**Background**

Builders of solar module lines need a six-axis robot arm with a suction fork. It takes coated glass sheets that stand upright in a clean-room station, turns them over and lays them flat on a conveyor. One sheet is 2,040 x 1,020 x 3.2 mm and weighs 16.6 kg. Customers will also buy the arm for heavier tools of their own. We expect to sell 200 a year.

**Goals**

- Payload 180 kg, with its centre up to 0.2 m in front of the tool face.
- Reach of at least 2.4 m from the swivel axis to the wrist's centre.
- Stations in every direction round the arm, with no blind sector.
- Swivel speed of at least 110 degrees a second.
- Repeatability within 0.3 mm.
- The fork, level and loaded, sags no more than 8 mm from root to tip.
- One leak in the suction must not drop the sheet.
- Works cost of at most 80,000 euros, without the control cabinet.

**Constraints**

- The customer's cabinet supplies 400 V three-phase drives, 5 kVA on average. Air comes at 6 bar.
- The tool face takes six M10 screws on a 125 mm circle.
- The body is protected to IP54. No unfiltered exhaust air may reach the glass.
- On the floor it takes at most 1.7 x 1.7 m. Installed mass is at most 2.5 t, for the floor's sake.
- A plant forklift with tines of 150 x 60 mm must be able to carry the arm.
- ISO 10218-1 applies: the swivel needs a hard stop, and every axis must hold when power fails.

We have our own machining, fabrication, painting and assembly. Outside suppliers offer castings, forgings, mouldings, extrusions, rubber, heat treatment, gear cutting, plating, electronics and catalogue drive parts.

# The design

**Two loads: a heavy tool and a long sheet**

The brief holds two different load cases. The 180 kg tool sets the shoulder and elbow. The sheet is light, but its centre lies about 1.5 m from the wrist, so it sets the wrist's inertia.

I lay the arm out with the shoulder 325 mm in front of the swivel axis and 650 mm above the base, a lower arm of 1,150 mm, and a forearm of 1,225 mm set 300 mm above the elbow. With the shoulder at its forward limit of 76 degrees, the reach is 325 + 1,150 sin 76 + √(1,225² + 300²) = 2,702 mm.

There the tool puts 180 x 9.81 x 2.83 m = 5.0 kN m on the shoulder (J2). I estimate another 6 for the arm's own weight, so about 11 in all. A 38 N m motor through a ratio of 201 at 0.8 efficiency gives 6.1 kN m rated and 15.3 peak. A larger drive would also need a larger reducer than the 7 kN m unit. A counterweight 0.6 m behind the axis would need 900 kg to take half the load. I choose a gas balancer between a post on the turret and an ear 240 mm from the shoulder axis. At full reach it pulls about 22 kN on a lever of 238 mm, or 5.3 kN m, which leaves the motor about 5.7.

The balancer can lose its gas, and then J2's brake must hold all 11 alone. A brake of 48 N m would give 48 x 201 = 9.6 kN m before friction helps, and a loaded arm could sink onto someone. So the large motors have brakes of 75 N m, 130 mm across, which give J2 75 x 201 = 15.1 kN m. All three large motors take the same one, so there are still only two motor sizes.

At the elbow (J3) the tool takes 180 x 9.81 x 1.71 m = 3.0 kN m and the forearm about 1.7 by estimate, against 4.89 rated. At the wrist the tool's 0.45 m lever asks 0.8 kN m, against 1.16 for the roll (J4) and 1.21 for the bend (J5).

All six reducers are bought two-stage cycloidal units, whose own angular-contact bearings carry the joints. Planetary gearheads would need separate main bearings and bring more backlash, which the 0.3 mm cannot spare. The cost aim decides the motors: two sizes serve six axes, although a few joints could live with less. They are built from bought stators, rotors, brakes and encoders in frames sawn from two extrusions.

**Keeping weight out of the wrist**

A kilogram at the wrist costs the shoulder 23 N m. So the three wrist motors sit over the elbow's axis, where they hardly load J3, and drive forward through three shafts, one inside the other. Motors on the wrist would be simpler, but heavy and in the way. The price is that J5 and J6 also turn when J4 does, and J6 when J5 does, and the controller must allow for that.

The innermost shaft is 15 mm thick. Held only at its ends, 1.06 m apart, it would whirl near 1,600 rpm, and it must run at 2,600. Two needle bearings inside the middle tube shorten its span.

Weight also decides the castings. Elbow housing, forearm, wrist body and bend housing are aluminium A356. Base, turret and lower arm are ductile iron, for stiffness. If the whole peak moment, 15.3 + 5.3 = 20.6 kN m, reached the lower arm's slim part, it would see about 50 MPa. The forearm's neck, 150 mm outside and 126 inside, sees about 12 MPa from the tool.

At 200 a year sand casting spreads its patterns well, and a hollow arm welded from plate would need long seams and stress relief. It asks for draft, 3 mm of stock on most milled faces, and three 80 mm holes in the lower arm to hold its core, later closed with plugs.

**A fork that the wrist can turn**

Two tines could carry the glass, but a leak in one would leave it hanging on one row of pads. Four tines at 262 mm pitch, with ten 50 mm pads and an ejector each, leave 30 pads. At 0.6 bar a pad pulls 118 N, so 30 pull 3.5 kN on a sheet that weighs 163 N. While the sheet stands upright friction must carry it, and a coefficient of 163 / 3,500 = 0.05 is enough; rubber on dry glass gives about ten times that.

I allow the wrist 90 kg m², at which J5 still reaches full speed in about 0.1 s. The fork with its sheet comes to about 88 by estimate. That is why the tines are 50.8 mm square extrusions in 6061-T6 with walls of only 2 mm: walls of 3 would add about 8 kg m². The pad holders are drilled hollow for the same reason. A 30 degree wedge between flange and crossbeam brings the sheet's centre from 1.46 m to 1.01 m off the J6 axis.

Sag follows from the thin wall. With 0.04 N/mm over 1,942 mm free and a second moment of about 190,000 mm⁴, the tip drops 5.4 mm. The sheet reaches past the tines' ends, which makes it about 6.

Using a tine's whole hollow for the vacuum would mean emptying about 4 litres. A 9 mm duct in a rib behind the front wall holds 0.14. The ejectors sit in a box on the elbow and blow out through two filters.

**All the way round, with cables and a stop**

To leave the swivel's centre free for the harness, the J1 motor stands beside it and drives a hollow reducer through 24 and 92 teeth. With the reducer's 40 that makes 153, so 125 degrees a second asks 3,190 rpm of a 4,000 rpm motor. The cables twist over about 1.1 m, between a clamp in the base and a grommet on a guide tube. Half a turn each way is then about 165 degrees a metre, and they are rated for 180. Beyond the turret the harness runs outside the arm in a sleeve, because J2 and J3 have their motors on the axis. The fork's line has a spiral of three turns behind the crossbeam, which pays out for J4 and J6.

A fixed stop would cost a sector as wide as lug and post together. So a lug on the turret swings a loose steel dog against one of two posts, 2 degrees past each end. In a full-speed crash it bends and must be renewed.

The floor plate is 1,245 x 1,310 x 76.2 mm, on eight levelling feet and twelve anchored brackets. A 100 mm plate would add 305 kg and break the mass limit. With the stand's weight left out as a margin for sideways forces, 20.6 kN m over the 1.26 m from the anchors to the far feet, shared by three anchors, is 5.5 kN each.

**Putting it together and keeping it running**

Each motor is built aside and goes on as a unit. Turret, J1 reducer and base go onto the plate as one unit, held by eight M20 screws. Then come the shoulder reducer, lower arm, J2 motor and the empty balancer, which is charged in place. Elbow and forearm follow. The wrist slides in with its three shafts, and their gears go on from behind. Harness, box and fork come last.

The encoder battery sits on a hatch that opens from outside, and a second socket takes the new pack before the old one comes off. Gear rooms have plugged grease ports, and paired 6 mm holes across the joints take a gauge for the zeros.

**Against the brief**

- Payload: not shown yet, and to be tested. J3 needs about 4.7 of 4.89 kN m and J2 about 5.7 of 6.1, which is too close while the arm's own weight is an estimate. Both moments must be worked out from the parts' masses before release; if either comes out above its drive's rating, the forearm must lose weight. The reducers' tilting loads still need their supplier's confirmation.
- Reach: met, 2,702 mm.
- No blind sector: met, 180 degrees each way.
- Swivel speed: met, 125 degrees a second.
- Repeatability: to be tested.
- Sag: met by calculation, about 6 mm.
- One leak: met on pull, 30 pads left; to be tested in motion.
- Cost: not costed. Two motor sizes, sand castings and bought reducers serve it, but the parts list must be priced against the 80,000 euros before release.
- Supply: the windings' back-EMF is at most 354 V, under the 400 V; peak torque at full speed, 5 kVA on average and the 6 bar air demand are to be tested.
- Tool face: met, six M10 on 125 mm.
- IP54: to be tested. Exhaust: met, both outlets are filtered.
- Floor space: met, 1,425 x 1,490 mm over the brackets.
- Mass: met by estimate, 2.23 t.
- Forklift: the tines fit, as the four brackets have pockets of about 190 x 68 mm; the lift itself is to be tested.
- ISO 10218-1: stop and six spring brakes are there, and by calculation J2's holds the full load at full reach even with the balancer empty, 15.1 kN m against about 11; that and the dog's estimated 6.6 kJ are to be tested.

Three weak spots remain. The fork takes no heavier sheet. The dog is spent after a crash. And if the balancer loses its gas, the J2 motor must bear about 11 kN m at full reach against 6.1 rated, so its pressure needs regular checks. These miss a sudden loss, so the controller must also stop the arm when J2's current stays above its rating; that limit has still to be set. The brake has to hold the arm then, and before release it is to be proved with the full load at full reach and the balancer empty.

design.py (build123d, millimetres) builds the pieces and their assembly, and ends with product, the parts list, where each made piece names the folder of its shop programs. Its other words: bodies: what moves as one, the first standing still; joins: how the copies of a body hold; joints: a tree, each at 0 in the pose drawn; stops: copies that meet at the end of a range; loops: pins that close a linkage; couples: gears, screws, belts and cables; followers: pushed along until they touch; cables: drawn only; order: each copy with the way it comes from, and how far; show: about six seconds of the product at work; stands: false if it is held, hung or bolted down; mounted: what a wall, door or bench holds; yearly: how many are made in a year; spec: the ratings, loads, sizes and flows of such a product; drives: what moves each axis; tools: tool points with their payload. Part 1 of 5:

FILE: design.py
"""Six-axis clean-room arm, 180 kg payload, with a four-tine suction fork for solar module glass."""

import functools
import math
from bisect import bisect
from collections import defaultdict
from itertools import accumulate
from typing import NamedTuple

from build123d import *


# Axes
SHOULDER_OUT, SHOULDER_UP, LOWER_ARM, ELBOW_OFFSET, UPPER_ARM, WRIST = 325, 650, 1150, 300, 1225, 250
POSE = {"J1": 102, "J2": -17.5, "J3": 70, "J4": 12.5, "J5": -86.5, "J6": -9}
# The controller keeps these limits; J1 has a stop and J2 buffers as well
LIMITS = {"J1": (-180, 180), "J2": (-60, 76), "J3": (-90, 86), "J4": (-360, 360), "J5": (-130, 130), "J6": (-360, 360)}

# Shop standards
DRAFT, STOCK, MOST_STOCK, LEAD_IN, CHAMFER_REACH = 1.5, 3, 5.8, 0.5, 100
EDGE_BREAK, TORCH_BREAK, DEBURR = 1.5, 0.5, 0.3  # where a hand meets the rim of a casting's milled face, a flame-cut edge, any other cut edge
TIP_PAST = 0.5  # how far beside an edge the chamfer mill's point runs
EASY, SLIP, SNUG, FIRM, TIGHT = 0.1, 0.03, 0.011, 0.03, 0.05  # off or on the shaft: a pilot, a close pilot, a bearing or keyed hub (k5), a drawn cup, a press fit
HEAVY, BOND, STATOR_BOND = 0.07, 0.025, 0.15  # a heavy press fit (u6); the play that retaining compound and a stator's epoxy fill
PITCH = {3: 0.5, 4: 0.7, 5: 0.8, 6: 1, 8: 1.25, 10: 1.5, 12: 1.75, 16: 2, 20: 2.5}
CLEARANCE = {3: 3.4, 4: 4.5, 5: 5.5, 6: 6.6, 8: 9, 10: 11, 12: 13.5, 16: 17.5, 20: 22}
COARSE = {5: 5.8, 6: 7}  # ISO 273 coarse, for holes that come with an extrusion
HEAD = {3: (5.5, 2.5), 4: (7, 3), 5: (8.5, 4), 6: (10, 5), 8: (13, 6), 10: (16, 8), 12: (18, 10), 16: (24, 14), 20: (30, 17)}  # ISO 4762: diameter, key
CLINCH = {4: (5.4, 7.9), 5: (6.4, 8.7)}  # self-clinching nuts: hole, body
COUNTERBORE = {4: 8, 5: 10, 6: 11, 8: 15, 10: 18, 12: 20, 16: 26, 20: 40}
WASHERS = {10: (10.5, 20, 2), 12: (13, 24, 2.5), 20: (21, 37, 3)}  # ISO 7089, hardened: bore, outside, thickness
END_WASHERS = {6: (6.4, 18, 1.6), 8: (8.4, 24, 2)}  # ISO 7093
PINION_WASHERS = {8: (8.4, 28, 4), 10: (10.5, 36, 4)}  # hardened shaft end washers
SPLINES = {15: (4, 2, 12), 28: (6, 1.8, 25.5), 38: (8, 1.8, 35.5)}  # by shaft: the width of a hub's tooth, the depth of a groove, the hub's bore
SPLINE_PLAY, FLANK_PLAY = 0.04, 0.16  # on the centring lands, and in a groove's width
G1_8, G3_8, M16_FINE, M20_FINE, M32_FINE, M50_FINE, M10_FINE, M12_FINE = (9.73, 0.907), (16.66, 1.337), (16, 1.5), (20, 1.5), (32, 1.5), (50, 1.5), (10, 1), (12, 1.5)


# ---------------------------------------------------------------- Sketch and feature tools

def facing(origin, normal, x=None):
    """A work plane whose z points out of the metal."""
    return Plane(origin, x_dir=x or ((0, 1, 0) if abs(normal[0]) > 0.9 else (1, 0, 0)), z_dir=normal)


def side_plane(y):
    """The plane across y; its sketch coordinates are x and z."""
    return Plane.XZ.offset(-y)


def polar(radius, angle):
    return radius * math.cos(math.radians(angle)), radius * math.sin(math.radians(angle))


def ring(diameter, count, start=0.0):
    return [polar(diameter / 2, start + 360 * k / count) for k in range(count)]


def clusters(diameter, count, step, start=0.0):
    """Three groups of holes between a reducer's three cranks."""
    return [polar(diameter / 2, start + 120 * group + step * (k - (count - 1) / 2)) for group in range(3) for k in range(count)]


def grid(xs, ys):
    return [(x, y) for x in xs for y in ys]


def joined_arcs(arcs):
    """A face from arcs (start, middle, end) or plain corners, joined by straight lines."""
    edges = []
    for arc, after in zip(arcs, arcs[1:] + arcs[:1]):
        if len(arc) == 3:
            edges.append(Edge.make_three_point_arc(*arc))
        if (arc[-1] - after[0]).length > 1e-6:
            edges.append(Edge.make_line(arc[-1], after[0]))
    face = Face(Wire(edges))
    return face if face.normal_at().Z > 0 else Face(Wire([e.reversed() for e in edges[::-1]]))


def outline(*corners):
    """A polygon; a third number rounds that corner."""
    points, arcs = [Vector(c[0], c[1]) for c in corners], []
    for k, corner in enumerate(corners):
        here = points[k]
        if len(corner) < 3 or not corner[2]:
            arcs.append((here,))
            continue
        back, on = (points[k - 1] - here).normalized(), (points[(k + 1) % len(points)] - here).normalized()
        half = math.acos(back.dot(on)) / 2
        leg = corner[2] / math.tan(half)
        arcs.append((here + back * leg, here + (back + on).normalized() * (corner[2] / math.sin(half) - corner[2]), here + on * leg))
    return joined_arcs(arcs)


def oblong(x0, x1, y0, y1, radius=0):
    return outline((x0, y0, radius), (x1, y0, radius), (x1, y1, radius), (x0, y1, radius))


def hull(*circles):
    """The outline of a belt round circles (x, y, radius), given anticlockwise."""
    normals = []
    for (x0, y0, r0), (x1, y1, r1) in zip(circles, circles[1:] + circles[:1]):
        normals.append(math.degrees(math.atan2(y1 - y0, x1 - x0) - math.acos((r0 - r1) / math.hypot(x1 - x0, y1 - y0))))
    arcs = []
    for k, (x, y, r) in enumerate(circles):
        sweep = (normals[k] - normals[k - 1]) % 360
        arcs.append(tuple(Vector(x, y) + Vector(*polar(r, normals[k - 1] + sweep * f)) for f in (0, 0.5, 1)))
    return joined_arcs(arcs)


def disc(diameter, x=0, y=0):
    return Face(Wire.make_circle(diameter / 2, Plane((x, y, 0))))


def folded(path, thickness, radius):
    """The section of bent sheet: path is its outside, and the metal lies to the left of it."""
    points, outer, inner = [Vector(*p) for p in path], [], []
    for k, here in enumerate(points):
        back = (here - points[k - 1]).normalized() if k else None
        on = (points[k + 1] - here).normalized() if k < len(points) - 1 else None
        ways = [w for w in (back, on) if w is not None]
        left = sum((Vector(-w.Y, w.X) for w in ways), Vector()).normalized()
        inside = here + left * (thickness / left.dot(Vector(-ways[0].Y, ways[0].X)))
        radii = (0, 0) if len(ways) == 1 else (radius + thickness, radius) if back.cross(on).Z > 0 else (radius, radius + thickness)
        outer.append((here.X, here.Y, radii[0]))
        inner.append((inside.X, inside.Y, radii[1]))
    return outline(*outer, *inner[::-1])


def prism(face, plane, start, end):
    return Solid.extrude(plane.offset(start) * face, plane.z_dir * (end - start))


def drafted(face, parting, *heights, edge=0, draft=DRAFT):
    """Cast metal that stands on the parting plane, to one side or both, with draft and rounded edges."""
    halves = []
    for height in heights:
        half = Solid.extrude_taper(face, Vector(0, 0, abs(height)), draft)
        if edge:
            half = half.fillet(edge, half.faces().sort_by(Axis.Z)[-1].edges())
        halves.append(half if height > 0 else half.mirror(Plane.XY))
    return parting * (halves[0].fuse(halves[1]) if len(halves) > 1 else halves[0])


def ended(solid, parting, start, end):
    """Cuts cast metal to length along the parting plane's x, and gives both ends their draft."""
    return solid & drafted(oblong(start, end, -1000, 1000), parting, 260, -260, draft=1)


def revolved(profile, plane=Plane.XY):
    """A body of revolution about the plane's z from corners (radius, z)."""
    return plane * Solid.revolve(Plane.XZ * outline(*profile), 360, Axis.Z)


def rod(diameter, start, end, plane=Plane.XY):
    return Solid.make_cylinder(diameter / 2, end - start, plane.offset(start))


# ---------------------------------------------------------------- Lofted links

def section(x, y0, y1, z0, z1, n, mid, slope):
    """The outline across X at x: y0 to y1 wide at the parting mid, z0 to z1 high, full by n, leaning in by the draft."""
    y, half, edges = (y0 + y1) / 2, (y1 - y0) / 2, []
    for high in (z1 - mid, z0 - mid):
        lean = min(slope * abs(high), 0.6 * half)
        turns = [k * math.pi / 400 for k in range(401)]
        rise = [abs(math.sin(t)) ** (2 / n) if 0 < k < 400 else 0 for k, t in enumerate(turns)]
        fine = [Vector(x, y + (half - lean * r) * math.copysign(abs(math.cos(t)) ** (2 / n), math.cos(t)), mid + high * r) for t, r in zip(turns, rise)]
        run = [0, *accumulate((b - a).length for a, b in zip(fine, fine[1:]))]
        spots = [(bisect(run, s := run[-1] * k / 16) - 1, s) for k in range(1, 16)]
        points = [fine[0], *(fine[i] + (fine[i + 1] - fine[i]) * ((s - run[i]) / (run[i + 1] - run[i])) for i, s in spots), fine[-1]]
        ways = [Vector(0, -lean, way * high).normalized() * (run[-1] / 16) for way in (1, -1)]
        edges.append(Edge.make_spline(points, ways, parameters=list(range(17)), scale=False))
    return Wire(edges)


def barrel(row, depth):
    """Rows that close an end as a barrel about Z."""
    x, y0, y1, z0, z1, n = row
    y, out = (y0 + y1) / 2, []
    for f in (0.12, 0.2, 0.3, 0.4, 0.5, 0.6, 0.7, 0.8, 0.87, 0.93, 0.97, 0.99, 1):
        thin = 1 - (1 - f) ** 4 * 1.3
        out.append((x + depth * (1 - math.sqrt(1 - f * f)), y + (y0 - y) * f, y + (y1 - y) * f, z0 * thin, z1 * thin, n))
    return out


def even(rows, count):
    """Rows at even steps, on curves that pass through the given ones and never overshoot them."""
    steps = [math.hypot(b[0] - a[0], max(abs(v - u) for u, v in zip(a[1:5], b[1:5]))) for a, b in zip(rows, rows[1:])]
    rates = [[(v - u) / h for u, v in zip(a, b)] for a, b, h in zip(rows, rows[1:], steps)]
    slopes = [rates[0], *([2 * p * q / (p + q) if p * q > 0 else 0 for p, q in zip(a, b)] for a, b in zip(rates, rates[1:])), rates[-1]]
    out = []
    for i in range(count):
        s, k = i * sum(steps) / (count - 1), 0
        while k < len(steps) - 1 and s > steps[k]:
            s, k = s - steps[k], k + 1
        t, h = s / steps[k], steps[k]
        out.append([(1 + 2 * t) * (1 - t) ** 2 * a + t * (1 - t) ** 2 * h * p + t * t * (3 - 2 * t) * b + t * t * (t - 1) * h * q
                    for a, b, p, q in zip(rows[k], rows[k + 1], slopes[k], slopes[k + 1])])
    return out


def lofted(rows, parting, count, start=0, end=0):
    """A smooth solid along the parting plane's x through rows (x, y0, y1, z0, z1, n); start and end are the radii of barrel ends."""
    rows = (barrel(rows[0], start) if start else [rows[0]]) + list(rows[1:-1]) + (barrel(rows[-1], -end)[::-1] if end else [rows[-1]])
    rows = even(rows, count)
    near = [(rows[max(k - 1, 0)], rows[min(k + 1, count - 1)]) for k in range(count)]
    steep = [min(math.hypot(1, max(abs(b[1] - a[1]), abs(b[2] - a[2])) / (b[0] - a[0])), 4) for a, b in near]
    return Solid.make_loft([parting * section(*r, 0, math.tan(math.radians(DRAFT)) * s) for r, s in zip(rows, steep)])


# ---------------------------------------------------------------- Machined features

class Holes(NamedTuple):
    """Holes that start on a plane. kind: drill, ream through or tap through; or blind, ream or tap, which end in the drill's point. A counterbore rises from the plane."""
    name: str
    plane: Plane
    points: list
    d: float
    depth: float
    kind: str = "drill"
    counterbore: float = 0
    sunk: float = 0
    fine: float = 0

    @property
    def pitch(self):
        return self.fine or PITCH[self.d]

    @property
    def core(self):
        """The stock drill for the thread."""
        size = self.d - self.pitch + 0.001
        return round(size, 1) if size < 13 else round(2 * size) / 2

    @property
    def drilled(self):
        """The depth of the drill's full diameter."""
        return self.depth + {"tap": 2.5 * self.fine or 2.5 * PITCH.get(self.d, 0), "ream": 0.5}.get(self.kind, 0)

    def within(self, place):
        return self._replace(plane=Plane(place.inverse() * self.plane.location))

    def solids(self):
        r, point = self.d / 2, math.tan(math.radians(31))
        top = [(0, self.sunk), (self.counterbore / 2, self.sunk), (self.counterbore / 2, 0), (r, 0)] if self.counterbore else [(0, 0), (r, 0)]
        pilot = self.core / 2 if self.kind == "tap" else r - 0.1
        tip = [(pilot, -self.depth), (pilot, -self.drilled), (0, -self.drilled - pilot * point)] if self.kind in ("tap", "ream") else [(0, -self.depth - r * point * (self.kind == "blind"))]
        hole = revolved([*top, (r, -self.depth), *tip])
        return [hole.moved(self.plane.location * Pos(x, y)) for x, y in self.points]


class Seat(NamedTuple):
    """A round seat. steps: (diameter, depth) from the outside in, with a third number for a spigot left standing; fits: the diameters held to H7."""
    name: str
    plane: Plane
    steps: list
    fits: tuple = ()
    above: float = 12

    def solids(self):
        if len(self.steps[-1]) == 3:
            *upper, (d, depth, spigot) = self.steps
            top = -upper[-1][1]
            groove = [(spigot / 2 - LEAD_IN, top), (d / 2, top), (d / 2, -depth), (spigot / 2, -depth), (spigot / 2, top - LEAD_IN)]
            return [*self._replace(steps=upper).solids(), revolved(groove, self.plane)]
        corners, top = [(0, self.above)], self.above
        for k, (d, depth) in enumerate(self.steps):
            corners += [(d / 2 + LEAD_IN, top), (d / 2, top - LEAD_IN)] if k and d in self.fits and top > -CHAMFER_REACH else [(d / 2, top)]
            corners.append((d / 2, top := -depth))
        return [revolved([*corners, (0, top)], self.plane)]


class Flat(NamedTuple):
    """A milled face or pocket floor on a plane. free: nothing stands beside it, and a face mill passes right over."""
    name: str
    plane: Plane
    shape: Face
    above: float = 12
    free: bool = False

    def solids(self):
        return [prism(self.shape, self.plane, 0, self.above)]


class Bevel(NamedTuple):
    """A chamfer on round edges that lie on the plane: the rims of recesses, or the outside of a pad."""
    name: str
    plane: Plane
    points: list
    d: float
    size: float = EDGE_BREAK
    outside: bool = False

    def solids(self):
        r, size = self.d / 2, self.size
        wedge = revolved([(r - size - 1, 1), (r + size + 1 + 2 * TIP_PAST, 1), (r + TIP_PAST, -size - TIP_PAST)] if self.outside else [(r + size + 1, 1), (r - 1, 1), (r, -size)])
        return [wedge.moved(self.plane.location * Pos(x, y)) for x, y in self.points]


class LeadIn(NamedTuple):
    """A cone at an end of a shaft along z; with a negative drop, at the mouth of its bore. way points out of the metal."""
    end: float
    way: int
    d: float
    drop: float
    length: float

    def run_out(self, radius):
        """Its corners (radius, z), from the end on to a radius."""
        tip = self.d / 2 - self.drop
        return [(tip, self.end), (radius, self.end - self.way * self.length * (radius - tip) / self.drop)]

    def solids(self):
        past = self.d / 2 + self.drop
        return [revolved([*self.run_out(past), (past, self.end)])]


class Bolts(NamedTuple):
    """A screwed joint: the heads or their washers bear on the plane, and the thread begins after the grip."""
    name: str
    plane: Plane
    points: list
    d: int
    length: int
    grip: float
    head: str = "Screw"
    locked: bool = True
    washers: bool = False

    @property
    def lift(self):
        return WASHERS[self.d][2] if self.washers else 0

    def clear(self, sunk=0, start=0, depth=None):
        counterbore = WASHERS[self.d][1] + 2 if self.washers else COUNTERBORE.get(self.d)
        return Holes(self.name, self.plane.offset(-start), self.points, CLEARANCE[self.d], depth or self.grip - start, "drill", counterbore if sunk else 0, sunk)

    def tapped(self, through=0):
        depth = through or math.ceil(self.length - self.lift - self.grip + 1.5 * PITCH[self.d] + 0.5)
        return Holes(self.name, self.plane.offset(-self.grip), self.points, self.d, depth, "tap through" if through else "tap")

    def clinched(self, sheet):
        """The holes for self-clinching nuts, in the sheet behind the grip."""
        return Holes(self.name, self.plane.offset(-self.grip), self.points, CLINCH[self.d][0], sheet)

    def at(self, place):
        return self._replace(plane=Plane(place * self.plane.location))


def machine(*features):
    """Cuts seats, flats and holes from the part that is being built."""
    for feature in features:
        add(feature.solids(), mode=Mode.SUBTRACT, clean=False)


def square_edges(part, edges):
    """Those of the edges at which the part's faces meet in an outside corner."""
    faces = [(face, set(face.edges())) for face in part.faces()]
    normals = {edge: [face.normal_at(edge.position_at(0.5)) for face, own in faces if edge in own] for edge in edges}
    return [edge for edge, pair in normals.items() if pair[0].get_angle(pair[-1]) > 45 and not part.is_inside(edge.position_at(0.5) + (pair[0] - pair[-1]) * 0.1)]


def rims(part, *planes):
    """The square outer edges of the part's faces that lie on these planes."""
    faces = [face for plane in planes for face in part.faces().filter_by(plane) if abs(plane.to_local_coords(face.center()).Z) < 0.001]
    return square_edges(part, [edge for face in faces for edge in face.outer_wire().edges()])


def brushed(blank, thickness):
    """A sheet piece as it leaves the brush: its outline and windows are broken on both sides. Screws, nuts and glands cover its round holes."""
    with BuildPart() as piece:
        add(blank)
        chamfer(square_edges(piece.part, [edge for edge in piece.edges() if not edge.is_closed and abs(edge.length - thickness) > 0.001]), DEBURR)
    return piece.part


class Turned(NamedTuple):
    """A turned blank along z from start. outside and inside: (diameter, the z at which it ends); a bore of 0 is solid."""
    start: float
    outside: list
    inside: list = ()
    chamfer: float = LEAD_IN

    @property
    def end(self):
        return self.outside[-1][1]

    def side(self, steps, out):
        """One side's corners from start to end, with a chamfer on each edge that stands out."""
        corners, z = [], self.start
        for k, (d, stop) in enumerate(steps):
            for here, other, way in ((z, k - 1, 1), (stop, k + 1, -1)):
                drop = out * (d - steps[other][0]) / 2 if 0 <= other < len(steps) else self.chamfer * 2
                c = min(self.chamfer, drop / 2) if d and drop > 0.3 else 0
                corners += [(d / 2 - out * c, here), (d / 2, here + way * c)][::way] if c else [(d / 2, here)]
            z = stop
        return corners

    def solid(self):
        return revolved([*self.side(self.outside, 1), *self.side(self.inside or [(0, self.end)], -1)[::-1]])


class Teeth(NamedTuple):
    """Involute teeth of 20 degrees; the first stands on +x."""
    module: float
    count: int
    start: float
    end: float
    backlash: float = 0.12

    @property
    def tip(self):
        return self.module * (self.count + 2)

    def half_angle(self, r):
        """Half a tooth's angle at a radius."""
        pitch, involute = self.module * self.count / 2, lambda a: math.tan(a) - a
        base = pitch * math.cos(math.radians(20))
        return math.degrees((math.pi * self.module / 2 - self.backlash) / (2 * pitch) + involute(math.radians(20)) - involute(math.acos(min(base / r, 1))))

    def gaps(self):
        root, over, step = self.module * (self.count - 2.5) / 2, self.tip / 2 + 0.2, 360 / self.count
        radii = [root + (over - root) * k / 6 for k in range(7)]
        rising = [Vector(*polar(r, self.half_angle(r))) for r in radii]
        falling = [Vector(*polar(r, step - self.half_angle(r))) for r in radii[::-1]]
        gap = Face(Wire([Edge.make_spline(rising), Edge.make_line(rising[-1], falling[0]), Edge.make_spline(falling), Edge.make_line(falling[-1], rising[0])]))
        return [prism(gap, Plane.XY, self.start, self.end).moved(Rot(0, 0, step * k)) for k in range(self.count)]


class Key(NamedTuple):
    """A DIN 6885 A key on the +x side of a shaft along z, or turned from there."""
    shaft: float
    width: float
    height: int
    length: float
    depth: float
    middle: float
    turn: int = 0

    @property
    def name(self):
        return f"Key {self.width}x{self.height}x{self.length}"

    @property
    def floor(self):
        return facing((*polar(self.shaft / 2 - self.depth, self.turn), self.middle), (*polar(1, self.turn), 0), (0, 0, 1))

    @property
    def reach(self):
        """From the axis to the top of the hub's keyway."""
        return self.shaft / 2 - self.depth + self.height + 0.3

    @property
    def shape(self):
        return hull(((self.width - self.length) / 2, 0, self.width / 2), ((self.length - self.width) / 2, 0, self.width / 2))

    def seat(self):
        return Flat("key seat", self.floor, self.shape, self.depth + 1)

    @property
    def bore(self):
        return self.shaft

    def way(self, start, end):
        return prism(oblong(0, self.reach, -self.width / 2, self.width / 2), Plane.XY, start, end)


class Spline(NamedTuple):
    """A straight-sided spline, centred on its ground lands: four grooves along z, which are full from start to end.
    The hub slides on with medium-strength retaining compound, which fills the flanks' play and so leaves no backlash."""
    shaft: int
    start: float = 0
    end: float = 0

    @property
    def width(self):
        return SPLINES[self.shaft][0]

    @property
    def bore(self):
        """The hub's, before it is broached."""
        return SPLINES[self.shaft][2]

    @property
    def grooves(self):
        width = self.width + FLANK_PLAY
        return [Key(self.shaft, width, 0, self.end - self.start + width, SPLINES[self.shaft][1], (self.start + self.end) / 2, turn) for turn in range(0, 360, 90)]

    def seats(self):
        return [groove.seat() for groove in self.grooves]

    def way(self, start, end):
        half = self.width / 2
        teeth = [oblong(-self.shaft, self.shaft, -half, half), oblong(-half, half, -self.shaft, self.shaft)]
        lobes = disc(self.shaft + SPLINE_PLAY) - teeth
        return [prism(lobe, Plane.XY, start, end) for lobe in lobes.faces()]


def end_screw(d, plane, grip=0.5):
    """The screw and large washer that keep a hub on a shaft's end; the plane is the hub's face."""
    thick = END_WASHERS[d][2]
    return Bolts("end screw", plane.offset(thick), [(0, 0)], d, {6: 16, 8: 20}[d], thick + grip)


def grease_ways(planes, depth, d=6, kind="drill"):
    """A plugged inlet or outlet of a gear room."""
    return [holes for plane in planes for holes in (Holes("grease port", plane, [(0, 0)], M10_FINE[0], 12, "tap", fine=M10_FINE[1]), Holes("grease way", plane.offset(-14), [(0, 0)], d, depth - 14, kind))]


def zero_hole(at, outward):
    """One of a pair across a joint. A gauge with two pins enters both at the joint's zero, where the encoder's count is stored"""
    return Holes("zero hole", facing(at, outward), [(0, 0)], 6, 9, "ream")


# ---------------------------------------------------------------- Reducers: bought two-stage cycloidal units

class Reducer(NamedTuple):
    """z = 0 is the carrier's mounting face, and the unit lies toward +z. Its own angular-contact bearings carry the joint."""
    title: str
    ratio: int
    rated: int
    kg: tuple  # case, carrier, input
    length: float
    carrier: float
    pilot: float
    case: float
    lead: float
    flange: float
    flange_from: float
    flange_to: float
    input: Turned


REDUCERS = {
    "J1": Reducer("hollow", 40, 4900, (30, 45, 6), 95, 320, 200, 370, 22, 460, 22, 55, Turned(20, [(150, 102), (112, 107)], [(100, 107)])),
    "J2": Reducer("solid", 201, 7000, (25, 44, 2.2), 135, 296, 200, 324, 12, 384, 12, 75, Turned(-36, [(50, 134)], [(30.04, 24), (0, 134)])),
    "J3": Reducer("solid", 161, 4900, (11, 29, 1.4), 125, 230, 130, 250, 10, 300, 22, 50, Turned(30, [(50, 146)], [(0, 86), (30.04, 146)])),
    "J4": Reducer("hollow", 55, 1225, (4.3, 7, 1), 85, 148, 70, 165, 4, 200, 12, 37, Turned(10, [(60, 103)], [(31, 50), (Spline(38).bore, 103)], 1.5)),
    "J5": Reducer("solid", 101, 1225, (4.1, 8, 0.7), 85, 148, 94, 165, 6, 200, 44, 66, Turned(-12.5, [(28, 6), (36, 75)])),
    "J6": Reducer("solid", 59, 650, (2.1, 4.2, 0.4), 68, 120, 63, 132, 4, 160, 10, 30, Turned(12, [(30, 77), (15, 94.5)])),
}
PILOT_HEIGHT, END_PLATE, SEAT_RELIEF = 5, 3, 2  # only the J2 reducer has an end plate; each case bears on its flange alone
# The screws' friction carries each output. A diamond pin clocks the upper four, and the forearm: diameter, length, and its place in the reducer's frame
OUTPUT_PINS = {"J3": (10, 24, 92, 90), "J4": (10, 24, 61, 150), "J5": (10, 24, 61, 120), "J6": (6, 16, 53, 16), "forearm": (10, 24, 110, 90)}


def pin_hole(joint, reducer_place=None):
    """In the carrier; or, with the reducer's place, in the link that it is screwed to."""
    d, length, radius, angle = OUTPUT_PINS[joint]
    face = facing((*polar(radius, angle), 0), (0, 0, 1 if reducer_place else -1))
    return Holes("pin hole", Plane((reducer_place or Location()) * face.location), [(0, 0)], d, length / 2 + 1, "ream")


# ---------------------------------------------------------------- Servo motors: z = 0 is the mounting face, and the shaft points to +z


class Motor(NamedTuple):
    square: float
    chamfered: float  # across the frame's cut corners
    corner: float  # across the flange's corners
    pilot: float
    bolt_circle: float
    bolt: int
    tie_circle: float
    tie: int
    front: float  # lengths: front shield, frame, rear shield, brake case
    frame: float
    rear: float
    case: float
    stator: float
    stack: float
    winding: float
    rotor: float
    rotor_bore: float
    nose: float
    nose_length: float
    front_bearing: str
    rear_bearing: str
    seal: str
    brake: float
    brake_length: float
    brake_bore: float
    nose_key: Key
    nose_screw: tuple  # head, thread
    torque: int
    kw: float
    plug: str

    @property
    def frame_end(self):
        return -self.front - self.frame

    @property
    def rear_end(self):
        return self.frame_end - self.rear

    @property
    def case_end(self):
        return self.rear_end - self.case

    @property
    def stack_top(self):
        return -self.front - self.winding - 8

    @property
    def brake_end(self):
        return self.rear_end - self.brake_length

    @property
    def pinion_seat(self):
        """Where the pinion's washer bears, just past the shaft's end."""
        return self.nose_length + 0.5

    @property
    def brake_key(self):
        width, height, length, depth = {25: (8, 7, 28, 4), 18: (6, 6, 20, 3.5)}[self.brake_bore]
        return Key(self.brake_bore, width, height, length, depth, self.rear_end - 5 - length / 2)

    @property
    def brake_hub(self):
        """Where the brake's hub begins and ends."""
        return self.rear_end - self.brake_key.length - 6, self.rear_end - 4

    @property
    def brake_pilot(self):
        return BEARINGS[self.rear_bearing][1] - 8

    @property
    def plugs(self):
        """Each with its place across the lid."""
        return {self.plug: SOCKET_PITCH * self.square / 2, "Encoder plug": -SOCKET_PITCH * self.square / 2}

    @property
    def ties(self):
        return ring(self.tie_circle, 4, 22.5)

    @property
    def section(self):
        a, b = self.square / 2, self.chamfered / math.sqrt(2) - self.square / 2
        return [(a, -b), (a, b), (b, a), (-b, a), (-a, b), (-a, -b), (-b, -a), (b, -a)]


# Rated at 1750 rpm; 4000 rpm is the top speed. The windings give 1.5 N m/A, and so 92 V at 1000 rpm and 368 V at the top speed
# The large motor's rated torque asks 15 kPa of its air gap, which a shut, uncooled frame bears for good
# Its brake is sized for J2, where it holds the full load at full reach with the balancer empty
MOTORS = {
    "Large": Motor(180, 174, 230, 114.3, 200, 12, 168, 6, 26, 190, 22, 94, 155, 134, 16, 110, 45, 30, 56, "6207", "6206", "35x52x7", 130, 50, 25, Key(30, 8, 7, 40, 4, 33), ("Button screw", 10), 38, 7, "Large power plug"),
    "Small": Motor(130, 128, 164, 95, 145, 8, 116, 5, 20, 138, 20, 78, 100, 90, 14, 62, 32, 22, 50, "6205", "6204", "25x40x7", 76, 38, 18, Key(22, 6, 6, 32, 3.5, 31), ("Screw", 8), 12, 2.2, "Power plug"),
}
MOTOR_PILOT, SPIGOT, LID, AIR_GAP, FRAME_EDGE, BORE_STOCK, WAVE_WASHER = 5, 4, 6.35, 0.6, 4, 4, 1.5
ROTOR_WINDOWS = Holes("windows", Plane.XY.offset(MOTORS["Large"].stack_top), ring(70, 8), 16, MOTORS["Large"].stack)  # they keep the large rotor's inertia low
ENCODER, ENCODER_LENGTH, ENCODER_BORE, ENCODER_PILOT, ENCODER_DISC = 58, 26, 12, 40, (-20, -17, -4)  # the disc's back, the floor of its bore, its front
# Angled sockets M40, M23 and M17 that swivel, each with its plug on: thread, body, height of the plug's axis, reach from the socket's axis
SOCKETS = {"Large power plug": (M32_FINE, 46, 37, 145), "Power plug": (M20_FINE, 28, 27, 100), "Encoder plug": (M16_FINE, 22, 19, 75)}
SOCKET_ROW, SOCKET_PITCH = 0.22, 0.34  # as shares of the square
PLUG_TURNS = {"J1": 135, "J2": 135, "J3": 225, "J4": 90, "J5": 90, "J6": 90}
LEAD_ANGLE = math.degrees(math.atan2(SOCKET_ROW, SOCKET_PITCH / 2))
BEARINGS = {"6002": (15, 32, 9), "60/28": (28, 52, 12), "6011": (55, 90, 18), "6204": (20, 47, 14), "6205": (25, 52, 15),
            "6206": (30, 62, 16), "6207": (35, 72, 17), "6805": (25, 37, 7), "6908": (40, 62, 12)}
SEALS = {"25x40x7": (25, 40, 7), "35x52x7": (35, 52, 7), "60x80x8": (60, 80, 8), "90x110x12": (90, 110, 12)}


def motor_screws(m):
    """The joints inside a motor: front shield, rear stack, brake, encoder."""
    back = lambda z: facing((0, 0, z), (0, 0, -1))
    stack = m.rear + m.case + LID
    return (Bolts("shield screws", facing((0, 0, 13 - m.front), (0, 0, 1)), m.ties, m.tie, 25, 13),
            Bolts("tie screws", back(m.case_end - LID), [(x, -y) for x, y in m.ties], m.tie, 10 * math.ceil((stack + 11) / 10), stack),
            Bolts("brake screws", back(m.brake_end), ring(m.brake - 9, 3, 90), 5, 60, m.brake_length),
            Bolts("encoder screws", back(m.brake_end - ENCODER_LENGTH), ring(ENCODER - 10, 2), 3, 35, ENCODER_LENGTH))


def disc_screw(m):
    """It draws the encoder's disc onto the shaft's shoulder."""
    return Bolts("disc screw", facing((0, 0, m.brake_end + ENCODER_DISC[0]), (0, 0, -1)), [(0, 0)], 4, 12, ENCODER_DISC[1] - ENCODER_DISC[0] + 0.5)


def pinion_screw(m):
    """It keeps the pinion on the shaft's shoulder. A stud in the same thread draws the pinion on, so that no force goes through the bearings."""
    head, d = m.nose_screw
    top = m.pinion_seat + PINION_WASHERS[d][2]
    return Bolts("pinion screw", Plane.XY.offset(top), [(0, 0)], d, 20, top - m.nose_length, head)


def motor_mount(m, place):
    return Bolts("motor screws", facing((0, 0, -m.front), (0, 0, -1)), ring(m.bolt_circle, 4, 45), m.bolt, {12: 45, 8: 35}[m.bolt], m.front).at(place)


LARGE, SMALL = MOTORS["Large"], MOTORS["Small"]

# ---------------------------------------------------------------- Stand

PLATE_X = 1245
PLATE_Y, PLATE, PLATE_GAP, RISER = 1310, 76.2, 122, 31.75
PLATE_TOP, ROBOT_Y = PLATE_GAP + PLATE, -70
FOOT_PAD, FOOT_PAD_T, FOOT_INSET, FOOT_D, FOOT_THREAD, FOOT_STUD = 90, 19.05, 45, 70, 20, 150
FEET = [p for p in grid((FOOT_INSET - PLATE_X / 2, 0, PLATE_X / 2 - FOOT_INSET), (FOOT_INSET - PLATE_Y / 2, 0, PLATE_Y / 2 - FOOT_INSET)) if p != (0, 0)]
ANCHOR_W, ANCHOR_T, ANCHOR_H, ANCHOR_TOE, ANCHOR_PITCH, ANCHOR_HOLE = 90, 6.35, 196, 90, 520, 58
ANCHOR_R, ANCHOR_COLLAR, ANCHOR_STUD = 10, 3, 34
ANCHORS = [Rot(0, 0, turn) * Pos(along, -size / 2) for turn, size in ((0, PLATE_Y), (90, PLATE_X), (180, PLATE_Y), (270, PLATE_X)) for along in (-ANCHOR_PITCH, 0, ANCHOR_PITCH)]
ANCHOR_BOLTS = Bolts("bracket screws", side_plane(-ANCHOR_T), grid((-22, 22), (142, 178)), 10, 25, ANCHOR_T, locked=False, washers=True)
GUSSET_TOE, GUSSET_TOP, GUSSET_TIP = 36, 122, 3
LIFTING_HOLES, LIFTING_THREAD = grid((-445, 445), (-370, 370)), 20
DATUM_AT, DATUM_D, DATUM_H = (300, 360), 34.925, 50

BASE = Pos(0, ROBOT_Y, PLATE_TOP + RISER) * Rot(0, 0, -90)

# ---------------------------------------------------------------- Base: x points to its front, and z = 0 is the mounting face

BASE_FRONT, BASE_REAR, BASE_HALF, BASE_FLANGE, BASE_CORNER = 282, -475, 250, 32, 42
DRUM, BASE_TOP, BOX_FRONT, BOX_TOP, NECK_HALF, BASE_WALL = 490, 150, -335, 238, 160, 18
BASE_BOLTS = Bolts("mounting bolts", Plane.XY.offset(30), [(x, y * s) for x, y in ((248, 160), (203, 208), (-238, 205), (-290, 205)) for s in (1, -1)], 20, 100, 30 + RISER, washers=True)
BASE_DOWELS = [(-182, 220), (-182, -220)]
CABLE_TUBE = Turned(92, [(94, 100), (90 - 2 * BOND, 305)], [(79.4, 305)], 1)
J1_REDUCER = Pos(0, 0, BASE_TOP)
J1_CARRIER_BOLTS = Bolts("J1 carrier screws", facing((0, 0, BASE_TOP - 50), (0, 0, -1)), clusters(260, 5, 18, 60), 16, 80, 50)
CONNECTOR_PLATE, CONNECTOR_T, WINDOW = (440, 200), 4.76, (390, 150)
REAR_FACE = facing((BASE_REAR, 0, 122), (-1, 0, 0), (0, -1, 0))
CONNECTOR_BOLTS = Bolts("plate screws", REAR_FACE.offset(CONNECTOR_T), grid((-208, 0, 208), (-88, 88)), 6, 16, CONNECTOR_T, locked=False)
# Three upright connectors of size 24B: cut-out 112 x 35, M4 on 130 x 35
CONNECTORS = [("Power connector", (-166, 0)), ("Power connector", (-100, 0)), ("Encoder connector", (-34, 0))]
CONNECTOR_FLANGE, CONNECTOR_BODY, CONNECTOR_CUT_OUT, CONNECTOR_HOLES = (140, 45), (120, 43), (112, 35), grid((-65, 65), (-17.5, 17.5))
CONNECTOR_PLACES = [Pos(*at) * Rot(0, 0, 90) for _, at in CONNECTORS]
# The battery and its board sit on a hatch, which comes off from outside; its gasket is drawn free
HATCH_X, HATCH, HATCH_OPENING, GASKET_T, GASKET_GAP = 81, (168, 160), (132, 124), 2, 1.6
HATCH_BACK = CONNECTOR_T + GASKET_GAP
HATCH_FACE = Plane.XY.offset(HATCH_BACK + CONNECTOR_T)
HATCH_BOLTS = Bolts("hatch screws", HATCH_FACE, grid((HATCH_X - 75, HATCH_X + 75), (-48, 48)), 5, 12, CONNECTOR_T + GASKET_GAP)
AIR_INLET, BOARD_AT, BOARD_SIZE, BOARD_T, STANDOFF, BATTERY_AT = (183, -45), (HATCH_X, 29), (90, 56), 1.6, 14, (HATCH_X, -36)
BATTERY, BATTERY_LUG, EARTH_AT, EARTH_STUD = (96, 40, 20), 3.5, (-133, 24), (6, 16)
BOARD_HOLES, BATTERY_SOCKETS, ENCODER_SOCKET = grid((-40, 40), (-23, 23)), [(-30, -9), (-30, 5)], (12, 17)
RELIEFS = [oblong(215, 300, -88, 88, 12), oblong(-100, 100, 200, 270, 12), oblong(-100, 100, -270, -200, 12), oblong(-495, -330, -270, 270, 12)]
RELIEF = 7
# A cover shuts the base from below, above the reliefs, and carries the harness's clamp
SHEET, SHEET_R = 3.04, 3
BOTTOM_SEAT, BOTTOM_D, BOTTOM_NECK, BOTTOM_BOX = 11, 470, (-380, -140, -155, 155), (-472, -340, -237, 237)
BOTTOM_POINTS = [*[polar(228, 40 * k) for k in range(-3, 4)], *[(x, s * y) for x, y in ((-215, 148), (-347, 148), (-365, 230), (-465, 228), (-465, 75)) for s in (1, -1)]]
BOTTOM_BOLTS = Bolts("bottom screws", facing((0, 0, BOTTOM_SEAT - SHEET), (0, 0, -1)), BOTTOM_POINTS, 5, 12, SHEET, "Button screw")
HARNESS_CLAMP, HARNESS_CLAMP_AT, HARNESS_ROWS, HARNESS_HALF = (30, 90, 64), Pos(-280, 0, BOTTOM_SEAT), (30, 55), 14
HARNESS_BOLTS = Bolts("harness clamp screws", facing((0, 0, -SHEET), (0, 0, -1)), [(0, -36), (0, 36)], 6, 16, SHEET)
# The harness through J1: diameter, place in the cable tube, row in the clamp
TRUNKS = {"J1 and J2": (20, (-12, HARNESS_HALF), 1), "J3 to J6": (20, (13, HARNESS_HALF), 0), "encoders": (18, (10, -HARNESS_HALF), 0), "air": (10, (-24, -HARNESS_HALF), 1)}
# J1's stop: a lug under the turret swings a dog against one of two posts, and so stops 2 past each end. At full speed and reach the loaded arm brings 6.6 kJ;
# the dog bends round the post with 14 kN m, takes that before it hardens or the brake helps, and is then renewed
DOG_X, DOG_Z, DOG_T, DOG_BORE, DOG_HUB, DOG_NOSE, DOG_SWING, DOG_POST_R = -420, BOX_TOP + 2, 31.75, 60, 50, (158, 18), 26.5, 28
DOG_FLANK = DOG_SWING + math.degrees(math.acos((DOG_HUB - DOG_NOSE[1]) / DOG_NOSE[0]))
DOG_POST = Vector(DOG_X, 0) + Vector(*polar(DOG_HUB + DOG_POST_R, DOG_FLANK)) + Vector(*polar(64, DOG_FLANK - 90))
DOG_BUTTRESS = DOG_POST + Vector(*polar(56, DOG_FLANK))
DOG_TOP, DOG_WASHER, STOP_LUG = DOG_Z + DOG_T + 0.6, (10.5, 70, 3), (200, 302, DOG_Z + 3, 300, 24)  # the lug's x, z and half width
DOG_BOLT = Bolts("dog screw", facing((DOG_X, 0, DOG_TOP + DOG_WASHER[2]), (0, 0, 1)), [(0, 0)], 10, 20, DOG_WASHER[2], "Button screw")
DOG_PIVOT = Seat("dog's pivot", facing((DOG_X, 0, DOG_TOP), (0, 0, 1)), [(80, 0), (104, DOG_TOP - DOG_Z, DOG_BORE - 2 * EASY)])
BOTTOM_CUTS = [Seat("cover's seat", facing((0, 0, BOTTOM_SEAT), (0, 0, -1)), [(BOTTOM_D + 2, 0)]),
               *[Flat("cover's seat", facing((0, 0, BOTTOM_SEAT), (0, 0, -1)), oblong(x0 - 20, x1 + 1, y0 - 1, y1 + 1, 12)) for x0, x1, y0, y1 in (BOTTOM_NECK, BOTTOM_BOX)]]

# J1's grease goes in at the base's side, up through the reducer, and out at the turret's deck
J1_WAY_R, J1_WAY_TURN, J1_WAY_D, COLLAR_R, COLLAR_Z = 150, 240, 8, DRUM / 2 - 9, 137
J1_INLET = facing((*polar(COLLAR_R, J1_WAY_TURN), COLLAR_Z), (*polar(1, J1_WAY_TURN), 0), (0, 0, 1))
J1_WAY = Holes("grease way", Plane.XY.offset(BASE_TOP), [polar(J1_WAY_R, J1_WAY_TURN)], J1_WAY_D, BASE_TOP - COLLAR_Z + 2, "blind")

BASE_CUTS = [
    Flat("mounting face", facing((0, 0, 0), (0, 0, -1)), oblong(BASE_REAR - 40, BASE_FRONT + 40, -290, 290), free=True),
    *[Flat("relief", facing((0, 0, RELIEF), (0, 0, -1)), shape, RELIEF + 1) for shape in RELIEFS],
    Seat("screw face and tube seat", J1_CARRIER_BOLTS.plane, [(310, 0), (90, 46)], (90,)),
    Seat("J1 reducer seat", Plane.XY.offset(BASE_TOP), [(340, 0), (REDUCERS["J1"].pilot, PILOT_HEIGHT + 1)], (REDUCERS["J1"].pilot,)),
    Flat("connector face", REAR_FACE, oblong(-280, 280, -150, 150), free=True),
    J1_CARRIER_BOLTS.clear(), BASE_BOLTS.clear(sunk=6, depth=30), CONNECTOR_BOLTS.tapped(through=BASE_WALL + 1),
    Holes("locating holes", facing((0, 0, 0), (0, 0, -1)), BASE_DOWELS, 20, 16, "ream"),
    *BOTTOM_CUTS, BOTTOM_BOLTS.tapped(), DOG_PIVOT, DOG_BOLT.tapped(), zero_hole((COLLAR_R, 0, COLLAR_Z), (1, 0, 0)),
    *grease_ways([J1_INLET], COLLAR_R - J1_WAY_R - 1, 9, "blind"), J1_WAY,
]

# ---------------------------------------------------------------- Turret: x points along the arm, and z = 0 is the mounting face

TURRET = BASE * Rot(0, 0, POSE["J1"])
TURRET_BOTTOM, TURRET_DRUM, GEAR_ROOM, GEAR_ROOM_TOP, DECK = BASE_TOP + REDUCERS["J1"].flange_to, 472, 362, 286, 312
TRAY_REAR, TRAY_FRONT, TRAY_HALF, TRAY_BOTTOM, TRAY_TOP, TRAY_WALL = -345, 235, 245, 280, 392, 30
WALL_NEAR, WALL_FAR, WALL_R, J2_MOTOR_FACE = -60, 50, 196, -10
WALL_POCKET = [(108, 325, 14), (395, 325, 30), (476, 385, 30), (488, 555, 6), (SHOULDER_OUT, 405, 180), (150, 565, 8)]  # on the far side
STOP_BOSS, STOP_BOSS_D, STOP_BOSS_END = (450, 408), 146, -262
J1_GEAR, J1_PINION = Teeth(2.5, 92, 252, 274), Teeth(2.5, 24, 36, 62)
J1_CENTRES = J1_GEAR.module * (J1_GEAR.count + J1_PINION.count) / 2
J1_MOTOR = facing((-J1_CENTRES, 0, DECK), (0, 0, -1), (0, 1, 0)).location
J1_PORTS, SEAL_SUNK = [(-20, 150), (0, -84)], 8
# The harness twists in a guide tube that stands on the deck over the cable tube; z = 0 is the deck
GUIDE_D, GUIDE_WALL, GUIDE_TOP, GUIDE_FLANGE, GUIDE_FLAT, SEAL_BEAD = 88.9, 3.18, 640, 8, 54, 2.5
GUIDE_FOOT = Turned(-5, [(SEALS["90x110x12"][1] - EASY, 0), (148, GUIDE_FLANGE), (102, 50)], [(80, GUIDE_FLANGE), (GUIDE_D + 3 * EASY, 50)], 1)
GUIDE_BOLTS = Bolts("guide screws", Plane.XY.offset(GUIDE_FLANGE), ring(132, 4, 45), 6, 16, GUIDE_FLANGE)
GUIDE_CUTS = [Flat("flat beside the J1 motor", Plane.XY.offset(-0.3), oblong(-95, -GUIDE_FLAT, -70, 70, 12), GUIDE_FLANGE + 1), GUIDE_BOLTS.clear()]
J1_CASE_BOLTS = Bolts("J1 case screws", facing((0, 0, BASE_TOP + REDUCERS["J1"].flange_from), (0, 0, -1)), ring(424, 18, 10), 12, 55, 33)
J1_GEAR_BOLTS = Bolts("centre gear screws", Plane.XY.offset(J1_GEAR.end), ring(131, 6, 30), 6, 35, J1_GEAR.end - J1_GEAR.start)
J2_REDUCER = facing((SHOULDER_OUT, WALL_NEAR, SHOULDER_UP), (0, -1, 0)).location
J2_MOTOR = facing((SHOULDER_OUT, J2_MOTOR_FACE, SHOULDER_UP), (0, -1, 0)).location
J2_CARRIER_BOLTS = Bolts("J2 carrier screws", facing((SHOULDER_OUT, J2_MOTOR_FACE, SHOULDER_UP), (0, 1, 0)), clusters(262, 6, 16, 90), 16, 80, 50)
J2_PORT = J2_CARRIER_BOLTS.plane.shift_origin((SHOULDER_OUT, J2_MOTOR_FACE, SHOULDER_UP + 110))  # grease goes in here, through the reducer, and out at the hub
BOSS_END = side_plane(STOP_BOSS_END).shift_origin((STOP_BOSS[0], STOP_BOSS_END, STOP_BOSS[1]))
BOSS_CAP = Turned(-6, [(100 - EASY, 0), (128, 8)], [(0, 8)], 1)
BOSS_CAP_BOLTS = Bolts("cap screws", BOSS_END.offset(2), ring(114, 4, 45), 5, 12, 2)
BOSS_CAP_PORT = Holes("vent", Plane.XY.offset(BOSS_CAP.end - 2), [(0, 0)], M10_FINE[0], BOSS_CAP.end - 2 - BOSS_CAP.start, "tap through", fine=M10_FINE[1])

# Forklift brackets, two a side; in its own frame a bracket reaches out along -y from its foot
LUG_Z, LUG_XS, POCKET_T, FOOT_W, FOOT_H, FOOT_T = 342, (150, -262), 46, 132, 76, 28
BRACKETS = [Pos(x, side * TRAY_HALF, LUG_Z) * Rot(0, 0, 90 + 90 * side) for side in (-1, 1) for x in LUG_XS]
BRACKET_BOLTS = Bolts("bracket screws", side_plane(-24), [(-50, 0), (50, 0)], 16, 50, 24)
BRACKET_OUTLINE = [(-14, -34, 8), (-14, 34, 8), (-78, 58, 16), (-82, 172, 18), (-332, 178, 22), (-332, 58, 22), (-292, 52, 10), (-250, -18, 20), (-70, -40, 30)]
BRACKET_POCKET = (-302, -112, 80, 148, 10)
BRACKET_CUTS = [Flat("foot", facing((0, 0, 0), (0, 1, 0)), oblong(-90, 90, -60, 60), free=True), BRACKET_BOLTS.clear(sunk=10)]

# Black guard beside the J1 motor, which carries the lower harness splitter
SHIELD_Y, SHIELD_FOOT, SHIELD_OUTLINE = -112, 48, [(-95, 0), (205, 0), (205, 105, 15), (70, 215, 30), (-116, 215, 6), (-116, 120, 15), (-95, 90, 15)]
SHIELD_BOLTS = Bolts("shield screws", Plane.XY.offset(DECK + SHEET), [(x, SHIELD_Y - 30) for x in (-60, 110, 180)], 6, 16, SHEET)
SPLITTER, SPLITTER_HOLES = (200, 56, 64), [(-70, 0), (70, 0)]
LOWER_SPLITTER = facing((-5, SHIELD_Y - SHEET, 440), (0, -1, 0)).location
SPLITTER_BOLTS = Bolts("splitter screws", facing((0, 0, -SHEET), (0, 0, -1)), SPLITTER_HOLES, 6, 16, SHEET)
# A clamp on the guard holds the trunks over the splitter: its size, and each trunk's place along it
TRUNK_CLAMP, TRUNK_WAYS = (116, 30, 38), (-14, 9, 31, -33)
TRUNK_CLAMP_AT = facing((-58, SHIELD_Y - SHEET, 508), (0, -1, 0)).location
TRUNK_BOLTS = Bolts("trunk clamp screws", SPLITTER_BOLTS.plane, [(-50, 0), (50, 0)], 6, 16, SHEET)
# The conduit leaves the splitter by an elbow: its thread, and its angle, height, length and diameter
CONDUIT_PORT = Holes("conduit's port", Plane.XY.offset(SPLITTER[2]), [(36, 0)], M50_FINE[0], 15, "tap through", fine=M50_FINE[1])
FITTING_TURN, FITTING_RISE, FITTING_LENGTH, FITTING_D = 45, 20, 42, 56
FITTING_AT, FITTING_MOUTH = LOWER_SPLITTER * Pos(*CONDUIT_PORT.points[0], SPLITTER[2]), Pos(0, 0, FITTING_RISE) * Rot(0, FITTING_TURN, 0)
# A black bracket on the tray's rim carries the conduit's first clamp
RIM_PAD, RIM_FACE, RIM_T, RIM_R, RIM_ENDS = 385, -261, 4.76, 5, (120, 205)
RIM_OUTLINE = [(RIM_ENDS[0], RIM_PAD), (RIM_ENDS[1], RIM_PAD), (RIM_ENDS[1], 408, 15), (256, 472, 8), (195, 558, 8), (155, 530, 8), (199, 468, 8), (RIM_ENDS[0], 408, 8)]
RIM_BOLTS = Bolts("conduit bracket screws", Plane.XY.offset(RIM_PAD + RIM_T), [(x, TRAY_WALL / 2 - TRAY_HALF) for x in (135, 180)], 8, 20, RIM_T)
RIM_CLAMP = side_plane(RIM_FACE).location * Pos(205, 500) * Rot(0, 0, -55)

# The shoulder's balancer pulls an ear on the lower arm toward a post on the turret; it is shortest with the arm upright
BALANCER_Y, POST_PIN, EAR, EAR_R, EAR_FACE, EAR_BACK = -208, (-340, SHOULDER_UP), 240, 46, -186, -138

PIN_SHANK, PIN_JOURNAL, PIN_HEAD, EYE_R, EYE_W, EYE_PLAY = 50, 35, 6, 38, 25, 0.5
PIN_WASHER = (17, 50, 3)  # ISO 7093 M16
# The post is a casting whose head is a clevis: its pin lies in both cheeks
POST_PARTING, POST_BACK, POST_FACE, POST_R, POST_FOOT = -200, -159, -244, 44, (-310, -112)
POST_NECK = [(POST_PIN[0] - POST_R, 585, 60), (POST_PIN[0] + 22, 600, 30)]
POST_OUTLINE = [(POST_FOOT[0] + 4, DECK - STOCK - 1), (POST_FOOT[1], DECK - STOCK - 1), (POST_FOOT[1], DECK + 36, 20), (-205, 470, 80), POST_NECK[1], POST_PIN,
                (POST_PIN[0] - POST_R + 2, POST_PIN[1]), POST_NECK[0], (POST_FOOT[0] + 4, 420, 80)]
POST_MIDDLE = POST_PARTING + 22
POST_BOLTS = Bolts("post screws", facing((0, POST_MIDDLE, TRAY_BOTTOM + 12), (0, 0, -1)), [(x, 0) for x in (-286, -254, -222)], 16, 50, DECK - TRAY_BOTTOM - 12)
POST_DOWEL = (-140, POST_MIDDLE)
POST_HOLES = Holes("fixture holes", side_plane(POST_PARTING), [(-270, 390), (-180, 385), (-305, 510)], 8, POST_BACK + STOCK - POST_PARTING)
POST_CUTS = [Flat("foot", facing((0, POST_MIDDLE, DECK), (0, 0, -1)), oblong(POST_FOOT[0] - 20, POST_FOOT[1] + 20, -40, 40), free=True),
             Flat("slot", facing((POST_PIN[0], BALANCER_Y, POST_PIN[1] - EYE_R - 4), (0, 0, 1)), oblong(-70, 70, -EYE_W / 2 - EYE_PLAY, EYE_W / 2 + EYE_PLAY, 12), 100),
             Seat("pin seat", facing((POST_PIN[0], POST_FACE, POST_PIN[1]), (0, -1, 0)), [(56, 0), (PIN_JOURNAL, POST_BACK - POST_FACE + 4)], (PIN_JOURNAL,)),
             Seat("washer's seat", facing((POST_PIN[0], POST_BACK, POST_PIN[1]), (0, 1, 0)), [(56, 0)]),
             POST_BOLTS.tapped(), Holes("dowel hole", facing((*POST_DOWEL, DECK), (0, 0, -1)), [(0, 0)], 20, 27, "ream")]
POST_BEVELS = [Bevel(seat.name, seat.plane.offset(STOCK), [(0, 0)], seat.steps[0][0], LEAD_IN) for seat in POST_CUTS[2:4]]
# Each pin has a head at z = 0 and a screw at its other end
PINS = {"Post pin": Turned(-PIN_HEAD, [(46, 0), (PIN_JOURNAL - SLIP, POST_BACK - POST_FACE - 0.5)], chamfer=1),
        "Ear pin": Turned(-PIN_HEAD, [(60, 0), (PIN_SHANK + TIGHT, EAR_BACK - BALANCER_Y - EYE_W / 2), (PIN_JOURNAL - SLIP, EAR_BACK - BALANCER_Y + EYE_W / 2 - 0.5)], chamfer=1)}
PIN_BOLTS = {pin: Bolts("pin screw", Plane.XY.offset(blank.end + 0.5 + PIN_WASHER[2]), [(0, 0)], 16, 25, PIN_WASHER[2] + 0.5) for pin, blank in PINS.items()}
# Its stroke runs from 421 to 681 between the eyes; the arm asks 425 when upright, and 673 with the forward buffer crushed flat
BALANCER_D, BALANCER_ENDS, BALANCER_BORE, BALANCER_ROD, PISTON = 90, (48, 368), (76, 58, 342), 32, (-363, -339)

TRAY_DRAINS = Holes("drains", Plane.XY.offset(DECK + STOCK), [(-295, -85), (-295, 192), (175, -192), (175, 192)], 8, DECK + STOCK - TRAY_BOTTOM)
WALL_HOLES = Holes("fixture holes", J2_CARRIER_BOLTS.plane.offset(WALL_FAR - J2_MOTOR_FACE), [polar(176, -60 * k) for k in range(4)], 8, WALL_FAR - WALL_NEAR + STOCK)

TURRET_CUTS = [
    Seat("J1 reducer seat", facing((0, 0, TURRET_BOTTOM), (0, 0, -1)), [(500, 0), (REDUCERS["J1"].case, 42)], (REDUCERS["J1"].case,)),
    Flat("deck", Plane.XY.offset(DECK), oblong(-245, -40, -100, 100, 12), 8),
    Flat("pad for the shield", Plane.XY.offset(DECK), oblong(-108, 212, SHIELD_Y - 58, SHIELD_Y + 6, 12), 8),
    Flat("pad for the post", Plane.XY.offset(DECK), oblong(POST_FOOT[0] - 2, POST_FOOT[1] + 10, POST_PARTING - 5, POST_BACK + 10, 12), 8),
    Seat("J1 motor pilot", facing((-J1_CENTRES, 0, DECK), (0, 0, 1)), [(130, 0), (LARGE.pilot, MOTOR_PILOT + 1), (72, 27)], (LARGE.pilot,), 8),
    Seat("tube seal", Plane.XY.offset(DECK), [(GUIDE_FOOT.outside[1][0] + 3, 0), (110, SEAL_SUNK + SEALS["90x110x12"][2]), (94, 27)], (110,), 40),
    Seat("J2 reducer seat", Plane(J2_REDUCER), [(310, 0), (REDUCERS["J2"].pilot, PILOT_HEIGHT + 1)], (REDUCERS["J2"].pilot,)),
    Seat("J2 motor seat", J2_CARRIER_BOLTS.plane, [(304, 0), (LARGE.pilot, MOTOR_PILOT + 1), (60, 45)], (LARGE.pilot,)),
    Seat("boss cap seat", BOSS_END, [(160, 0), (100, 8)], (100,)),
    *[Flat("bracket pad", Plane(place * side_plane(0).location), oblong(-78, 78, -60, 56, 12), 8) for place in BRACKETS],
    Flat("pad on the rim", Plane.XY.offset(RIM_PAD), oblong(RIM_ENDS[0] - 2, RIM_ENDS[1] + 2, -TRAY_HALF - 16, TRAY_WALL - TRAY_HALF + 14, 12), 8),
    RIM_BOLTS.tapped(), GUIDE_BOLTS.at(Pos(0, 0, DECK)).tapped(),
    J1_CASE_BOLTS.tapped(), motor_mount(LARGE, J1_MOTOR).tapped(), J2_CARRIER_BOLTS.clear(), motor_mount(LARGE, J2_MOTOR).tapped(),
    POST_BOLTS.clear(sunk=14), Holes("post's dowel", Plane.XY.offset(DECK), [POST_DOWEL], 20, 19, "ream"),
    BOSS_CAP_BOLTS.tapped(), SHIELD_BOLTS.tapped(), *[BRACKET_BOLTS.at(place).tapped(through=TRAY_WALL + 1) for place in BRACKETS],
    *grease_ways([J2_PORT], J2_CARRIER_BOLTS.grip), zero_hole((TURRET_DRUM / 2, 0, 225), (1, 0, 0)), zero_hole((SHOULDER_OUT + WALL_R, -30, SHOULDER_UP), (1, 0, 0)),
    Holes("grease ports", Plane.XY.offset(DECK + STOCK), J1_PORTS, M10_FINE[0], DECK + STOCK - GEAR_ROOM_TOP + 1, "tap through", fine=M10_FINE[1]),
]

# ---------------------------------------------------------------- Lower arm: origin on J2, z toward J3

LOWER = TURRET * Pos(SHOULDER_OUT, 0, SHOULDER_UP) * Rot(0, POSE["J2"], 0)
ARM_PARTING, HUB_FACE, HUB_D, ELBOW_FACE, ELBOW_PAD = -150, WALL_NEAR - REDUCERS["J2"].flange_to, 396, -75, 250
ARM_PLANE = Plane((0, ARM_PARTING, 0), x_dir=(0, 0, 1), z_dir=(0, 1, 0))
# along the arm; back and front edge; outer and inner face from the parting; fullness
ARM_ROWS = [(-195, -195, 195, -98, 9, 6), (130, -166, 185, -100, 9, 6), (230, -138, 184, -100, 14, 6), (400, -104, 182, -96, 42, 5.5), (620, -86, 170, -90, 50, 5),
            (780, -80, 146, -84, 54, 5), (900, -84, 134, -74, 58, 5), (1030, -108, 138, -52, 62, 5), (1288, -134, 138, -38, 66, 5)]
ARM_ROOM = [(100, -150, 170, -82, -8, 4), (230, -124, 170, -86, 0, 4.5), (400, -91, 168, -83, 29, 5), (620, -73, 157, -77, 37, 4.5), (780, -67, 133, -71, 41, 4.5), (900, -71, 121, -61, 45, 4.5), (1000, -88, 123, -44, 36, 4.5),
            (1100, -106, 122, -32, 32, 4.5), (1180, -100, 108, -27, 32, 4.5), (1250, -50, 56, -22, 32, 4)]
# On the outer side: a round pad with a shallow dish at the elbow, a round boss, and a square pad under it
DISH_D, DISH_FACE, DISH_RIM, DISH_DEPTH = 230, -203, 12, 4
ARM_BOSS, ARM_BOSS_FACE, ARM_PAD, ARM_PAD_FACE = (100, 62, 710), -246, (44, 84, 586, 626, 6), -250
CORE_HOLES, CORE_HOLE, CORE_RECESS, CORE_FLANK = [(32, -112, 420), (38, -103, 660), (26, -96, 900)], 80, 90, 8  # on the inner side
J2_CASE_BOLTS = Bolts("J2 case screws", side_plane(-215), ring(354, 24, 7.5), 12, 100, 80)
J2_CASE_HOLES, EAR_SPOT = J2_CASE_BOLTS.clear(sunk=40), 64
J3_REDUCER = facing((0, ELBOW_FACE, 0), (0, 1, 0)).location
J3_CARRIER_BOLTS = Bolts("J3 carrier screws", Plane.XY.offset(106), clusters(184, 5, 18, 30), 16, 130, 106).at(Pos(0, 0, LOWER_ARM) * J3_REDUCER)
RAIL_FACE, RAIL_X, RAIL_BOSSES, RAIL_ENDS, CONDUIT, CLAMP_ZS = -254, -22, (480, 720), (365, 860), 48, (410, 797)
RAIL_BOLTS = Bolts("rail screws", side_plane(RAIL_FACE - SHEET), [(RAIL_X + 40, z) for z in RAIL_BOSSES], 8, 20, SHEET)
CLAMP_HOLES, CLAMP_T, CLAMP_BITE = [(-37, 0), (37, 0)], 2, 0.3  # a clamp squeezes the soft conduit
CLAMPS = [side_plane(RAIL_FACE - SHEET).location * Pos(RAIL_X, z) for z in CLAMP_ZS]
CLAMP_BOLTS = Bolts("clamp screws", Plane.XY.offset(CLAMP_T), CLAMP_HOLES, 5, 8, CLAMP_T)
# Two noses on the hub carry buffers, which land on the turret's boss 2.5 past each end of J2: direction from the arm's axis, offset, reach
BUFFER, BUFFER_Y, BUFFER_SEATS, STOP_HALF, STOP_ROOT = (30, 12), -166, ((130, -227, 71), (152.5, 240, 35)), 22, 165
BUFFER_PLANES = [Plane(Rot(0, angle, 0) * Pos(offset, ARM_PARTING, reach) * Rot(DRAFT, 0, 0) * Pos(0, BUFFER_Y - ARM_PARTING, 0)) for angle, offset, reach in BUFFER_SEATS]

HUB_PORTS = Holes("grease ports", side_plane(-245), ring(200, 2, 90), M10_FINE[0], 20, "tap through", 18, 6, M10_FINE[1])
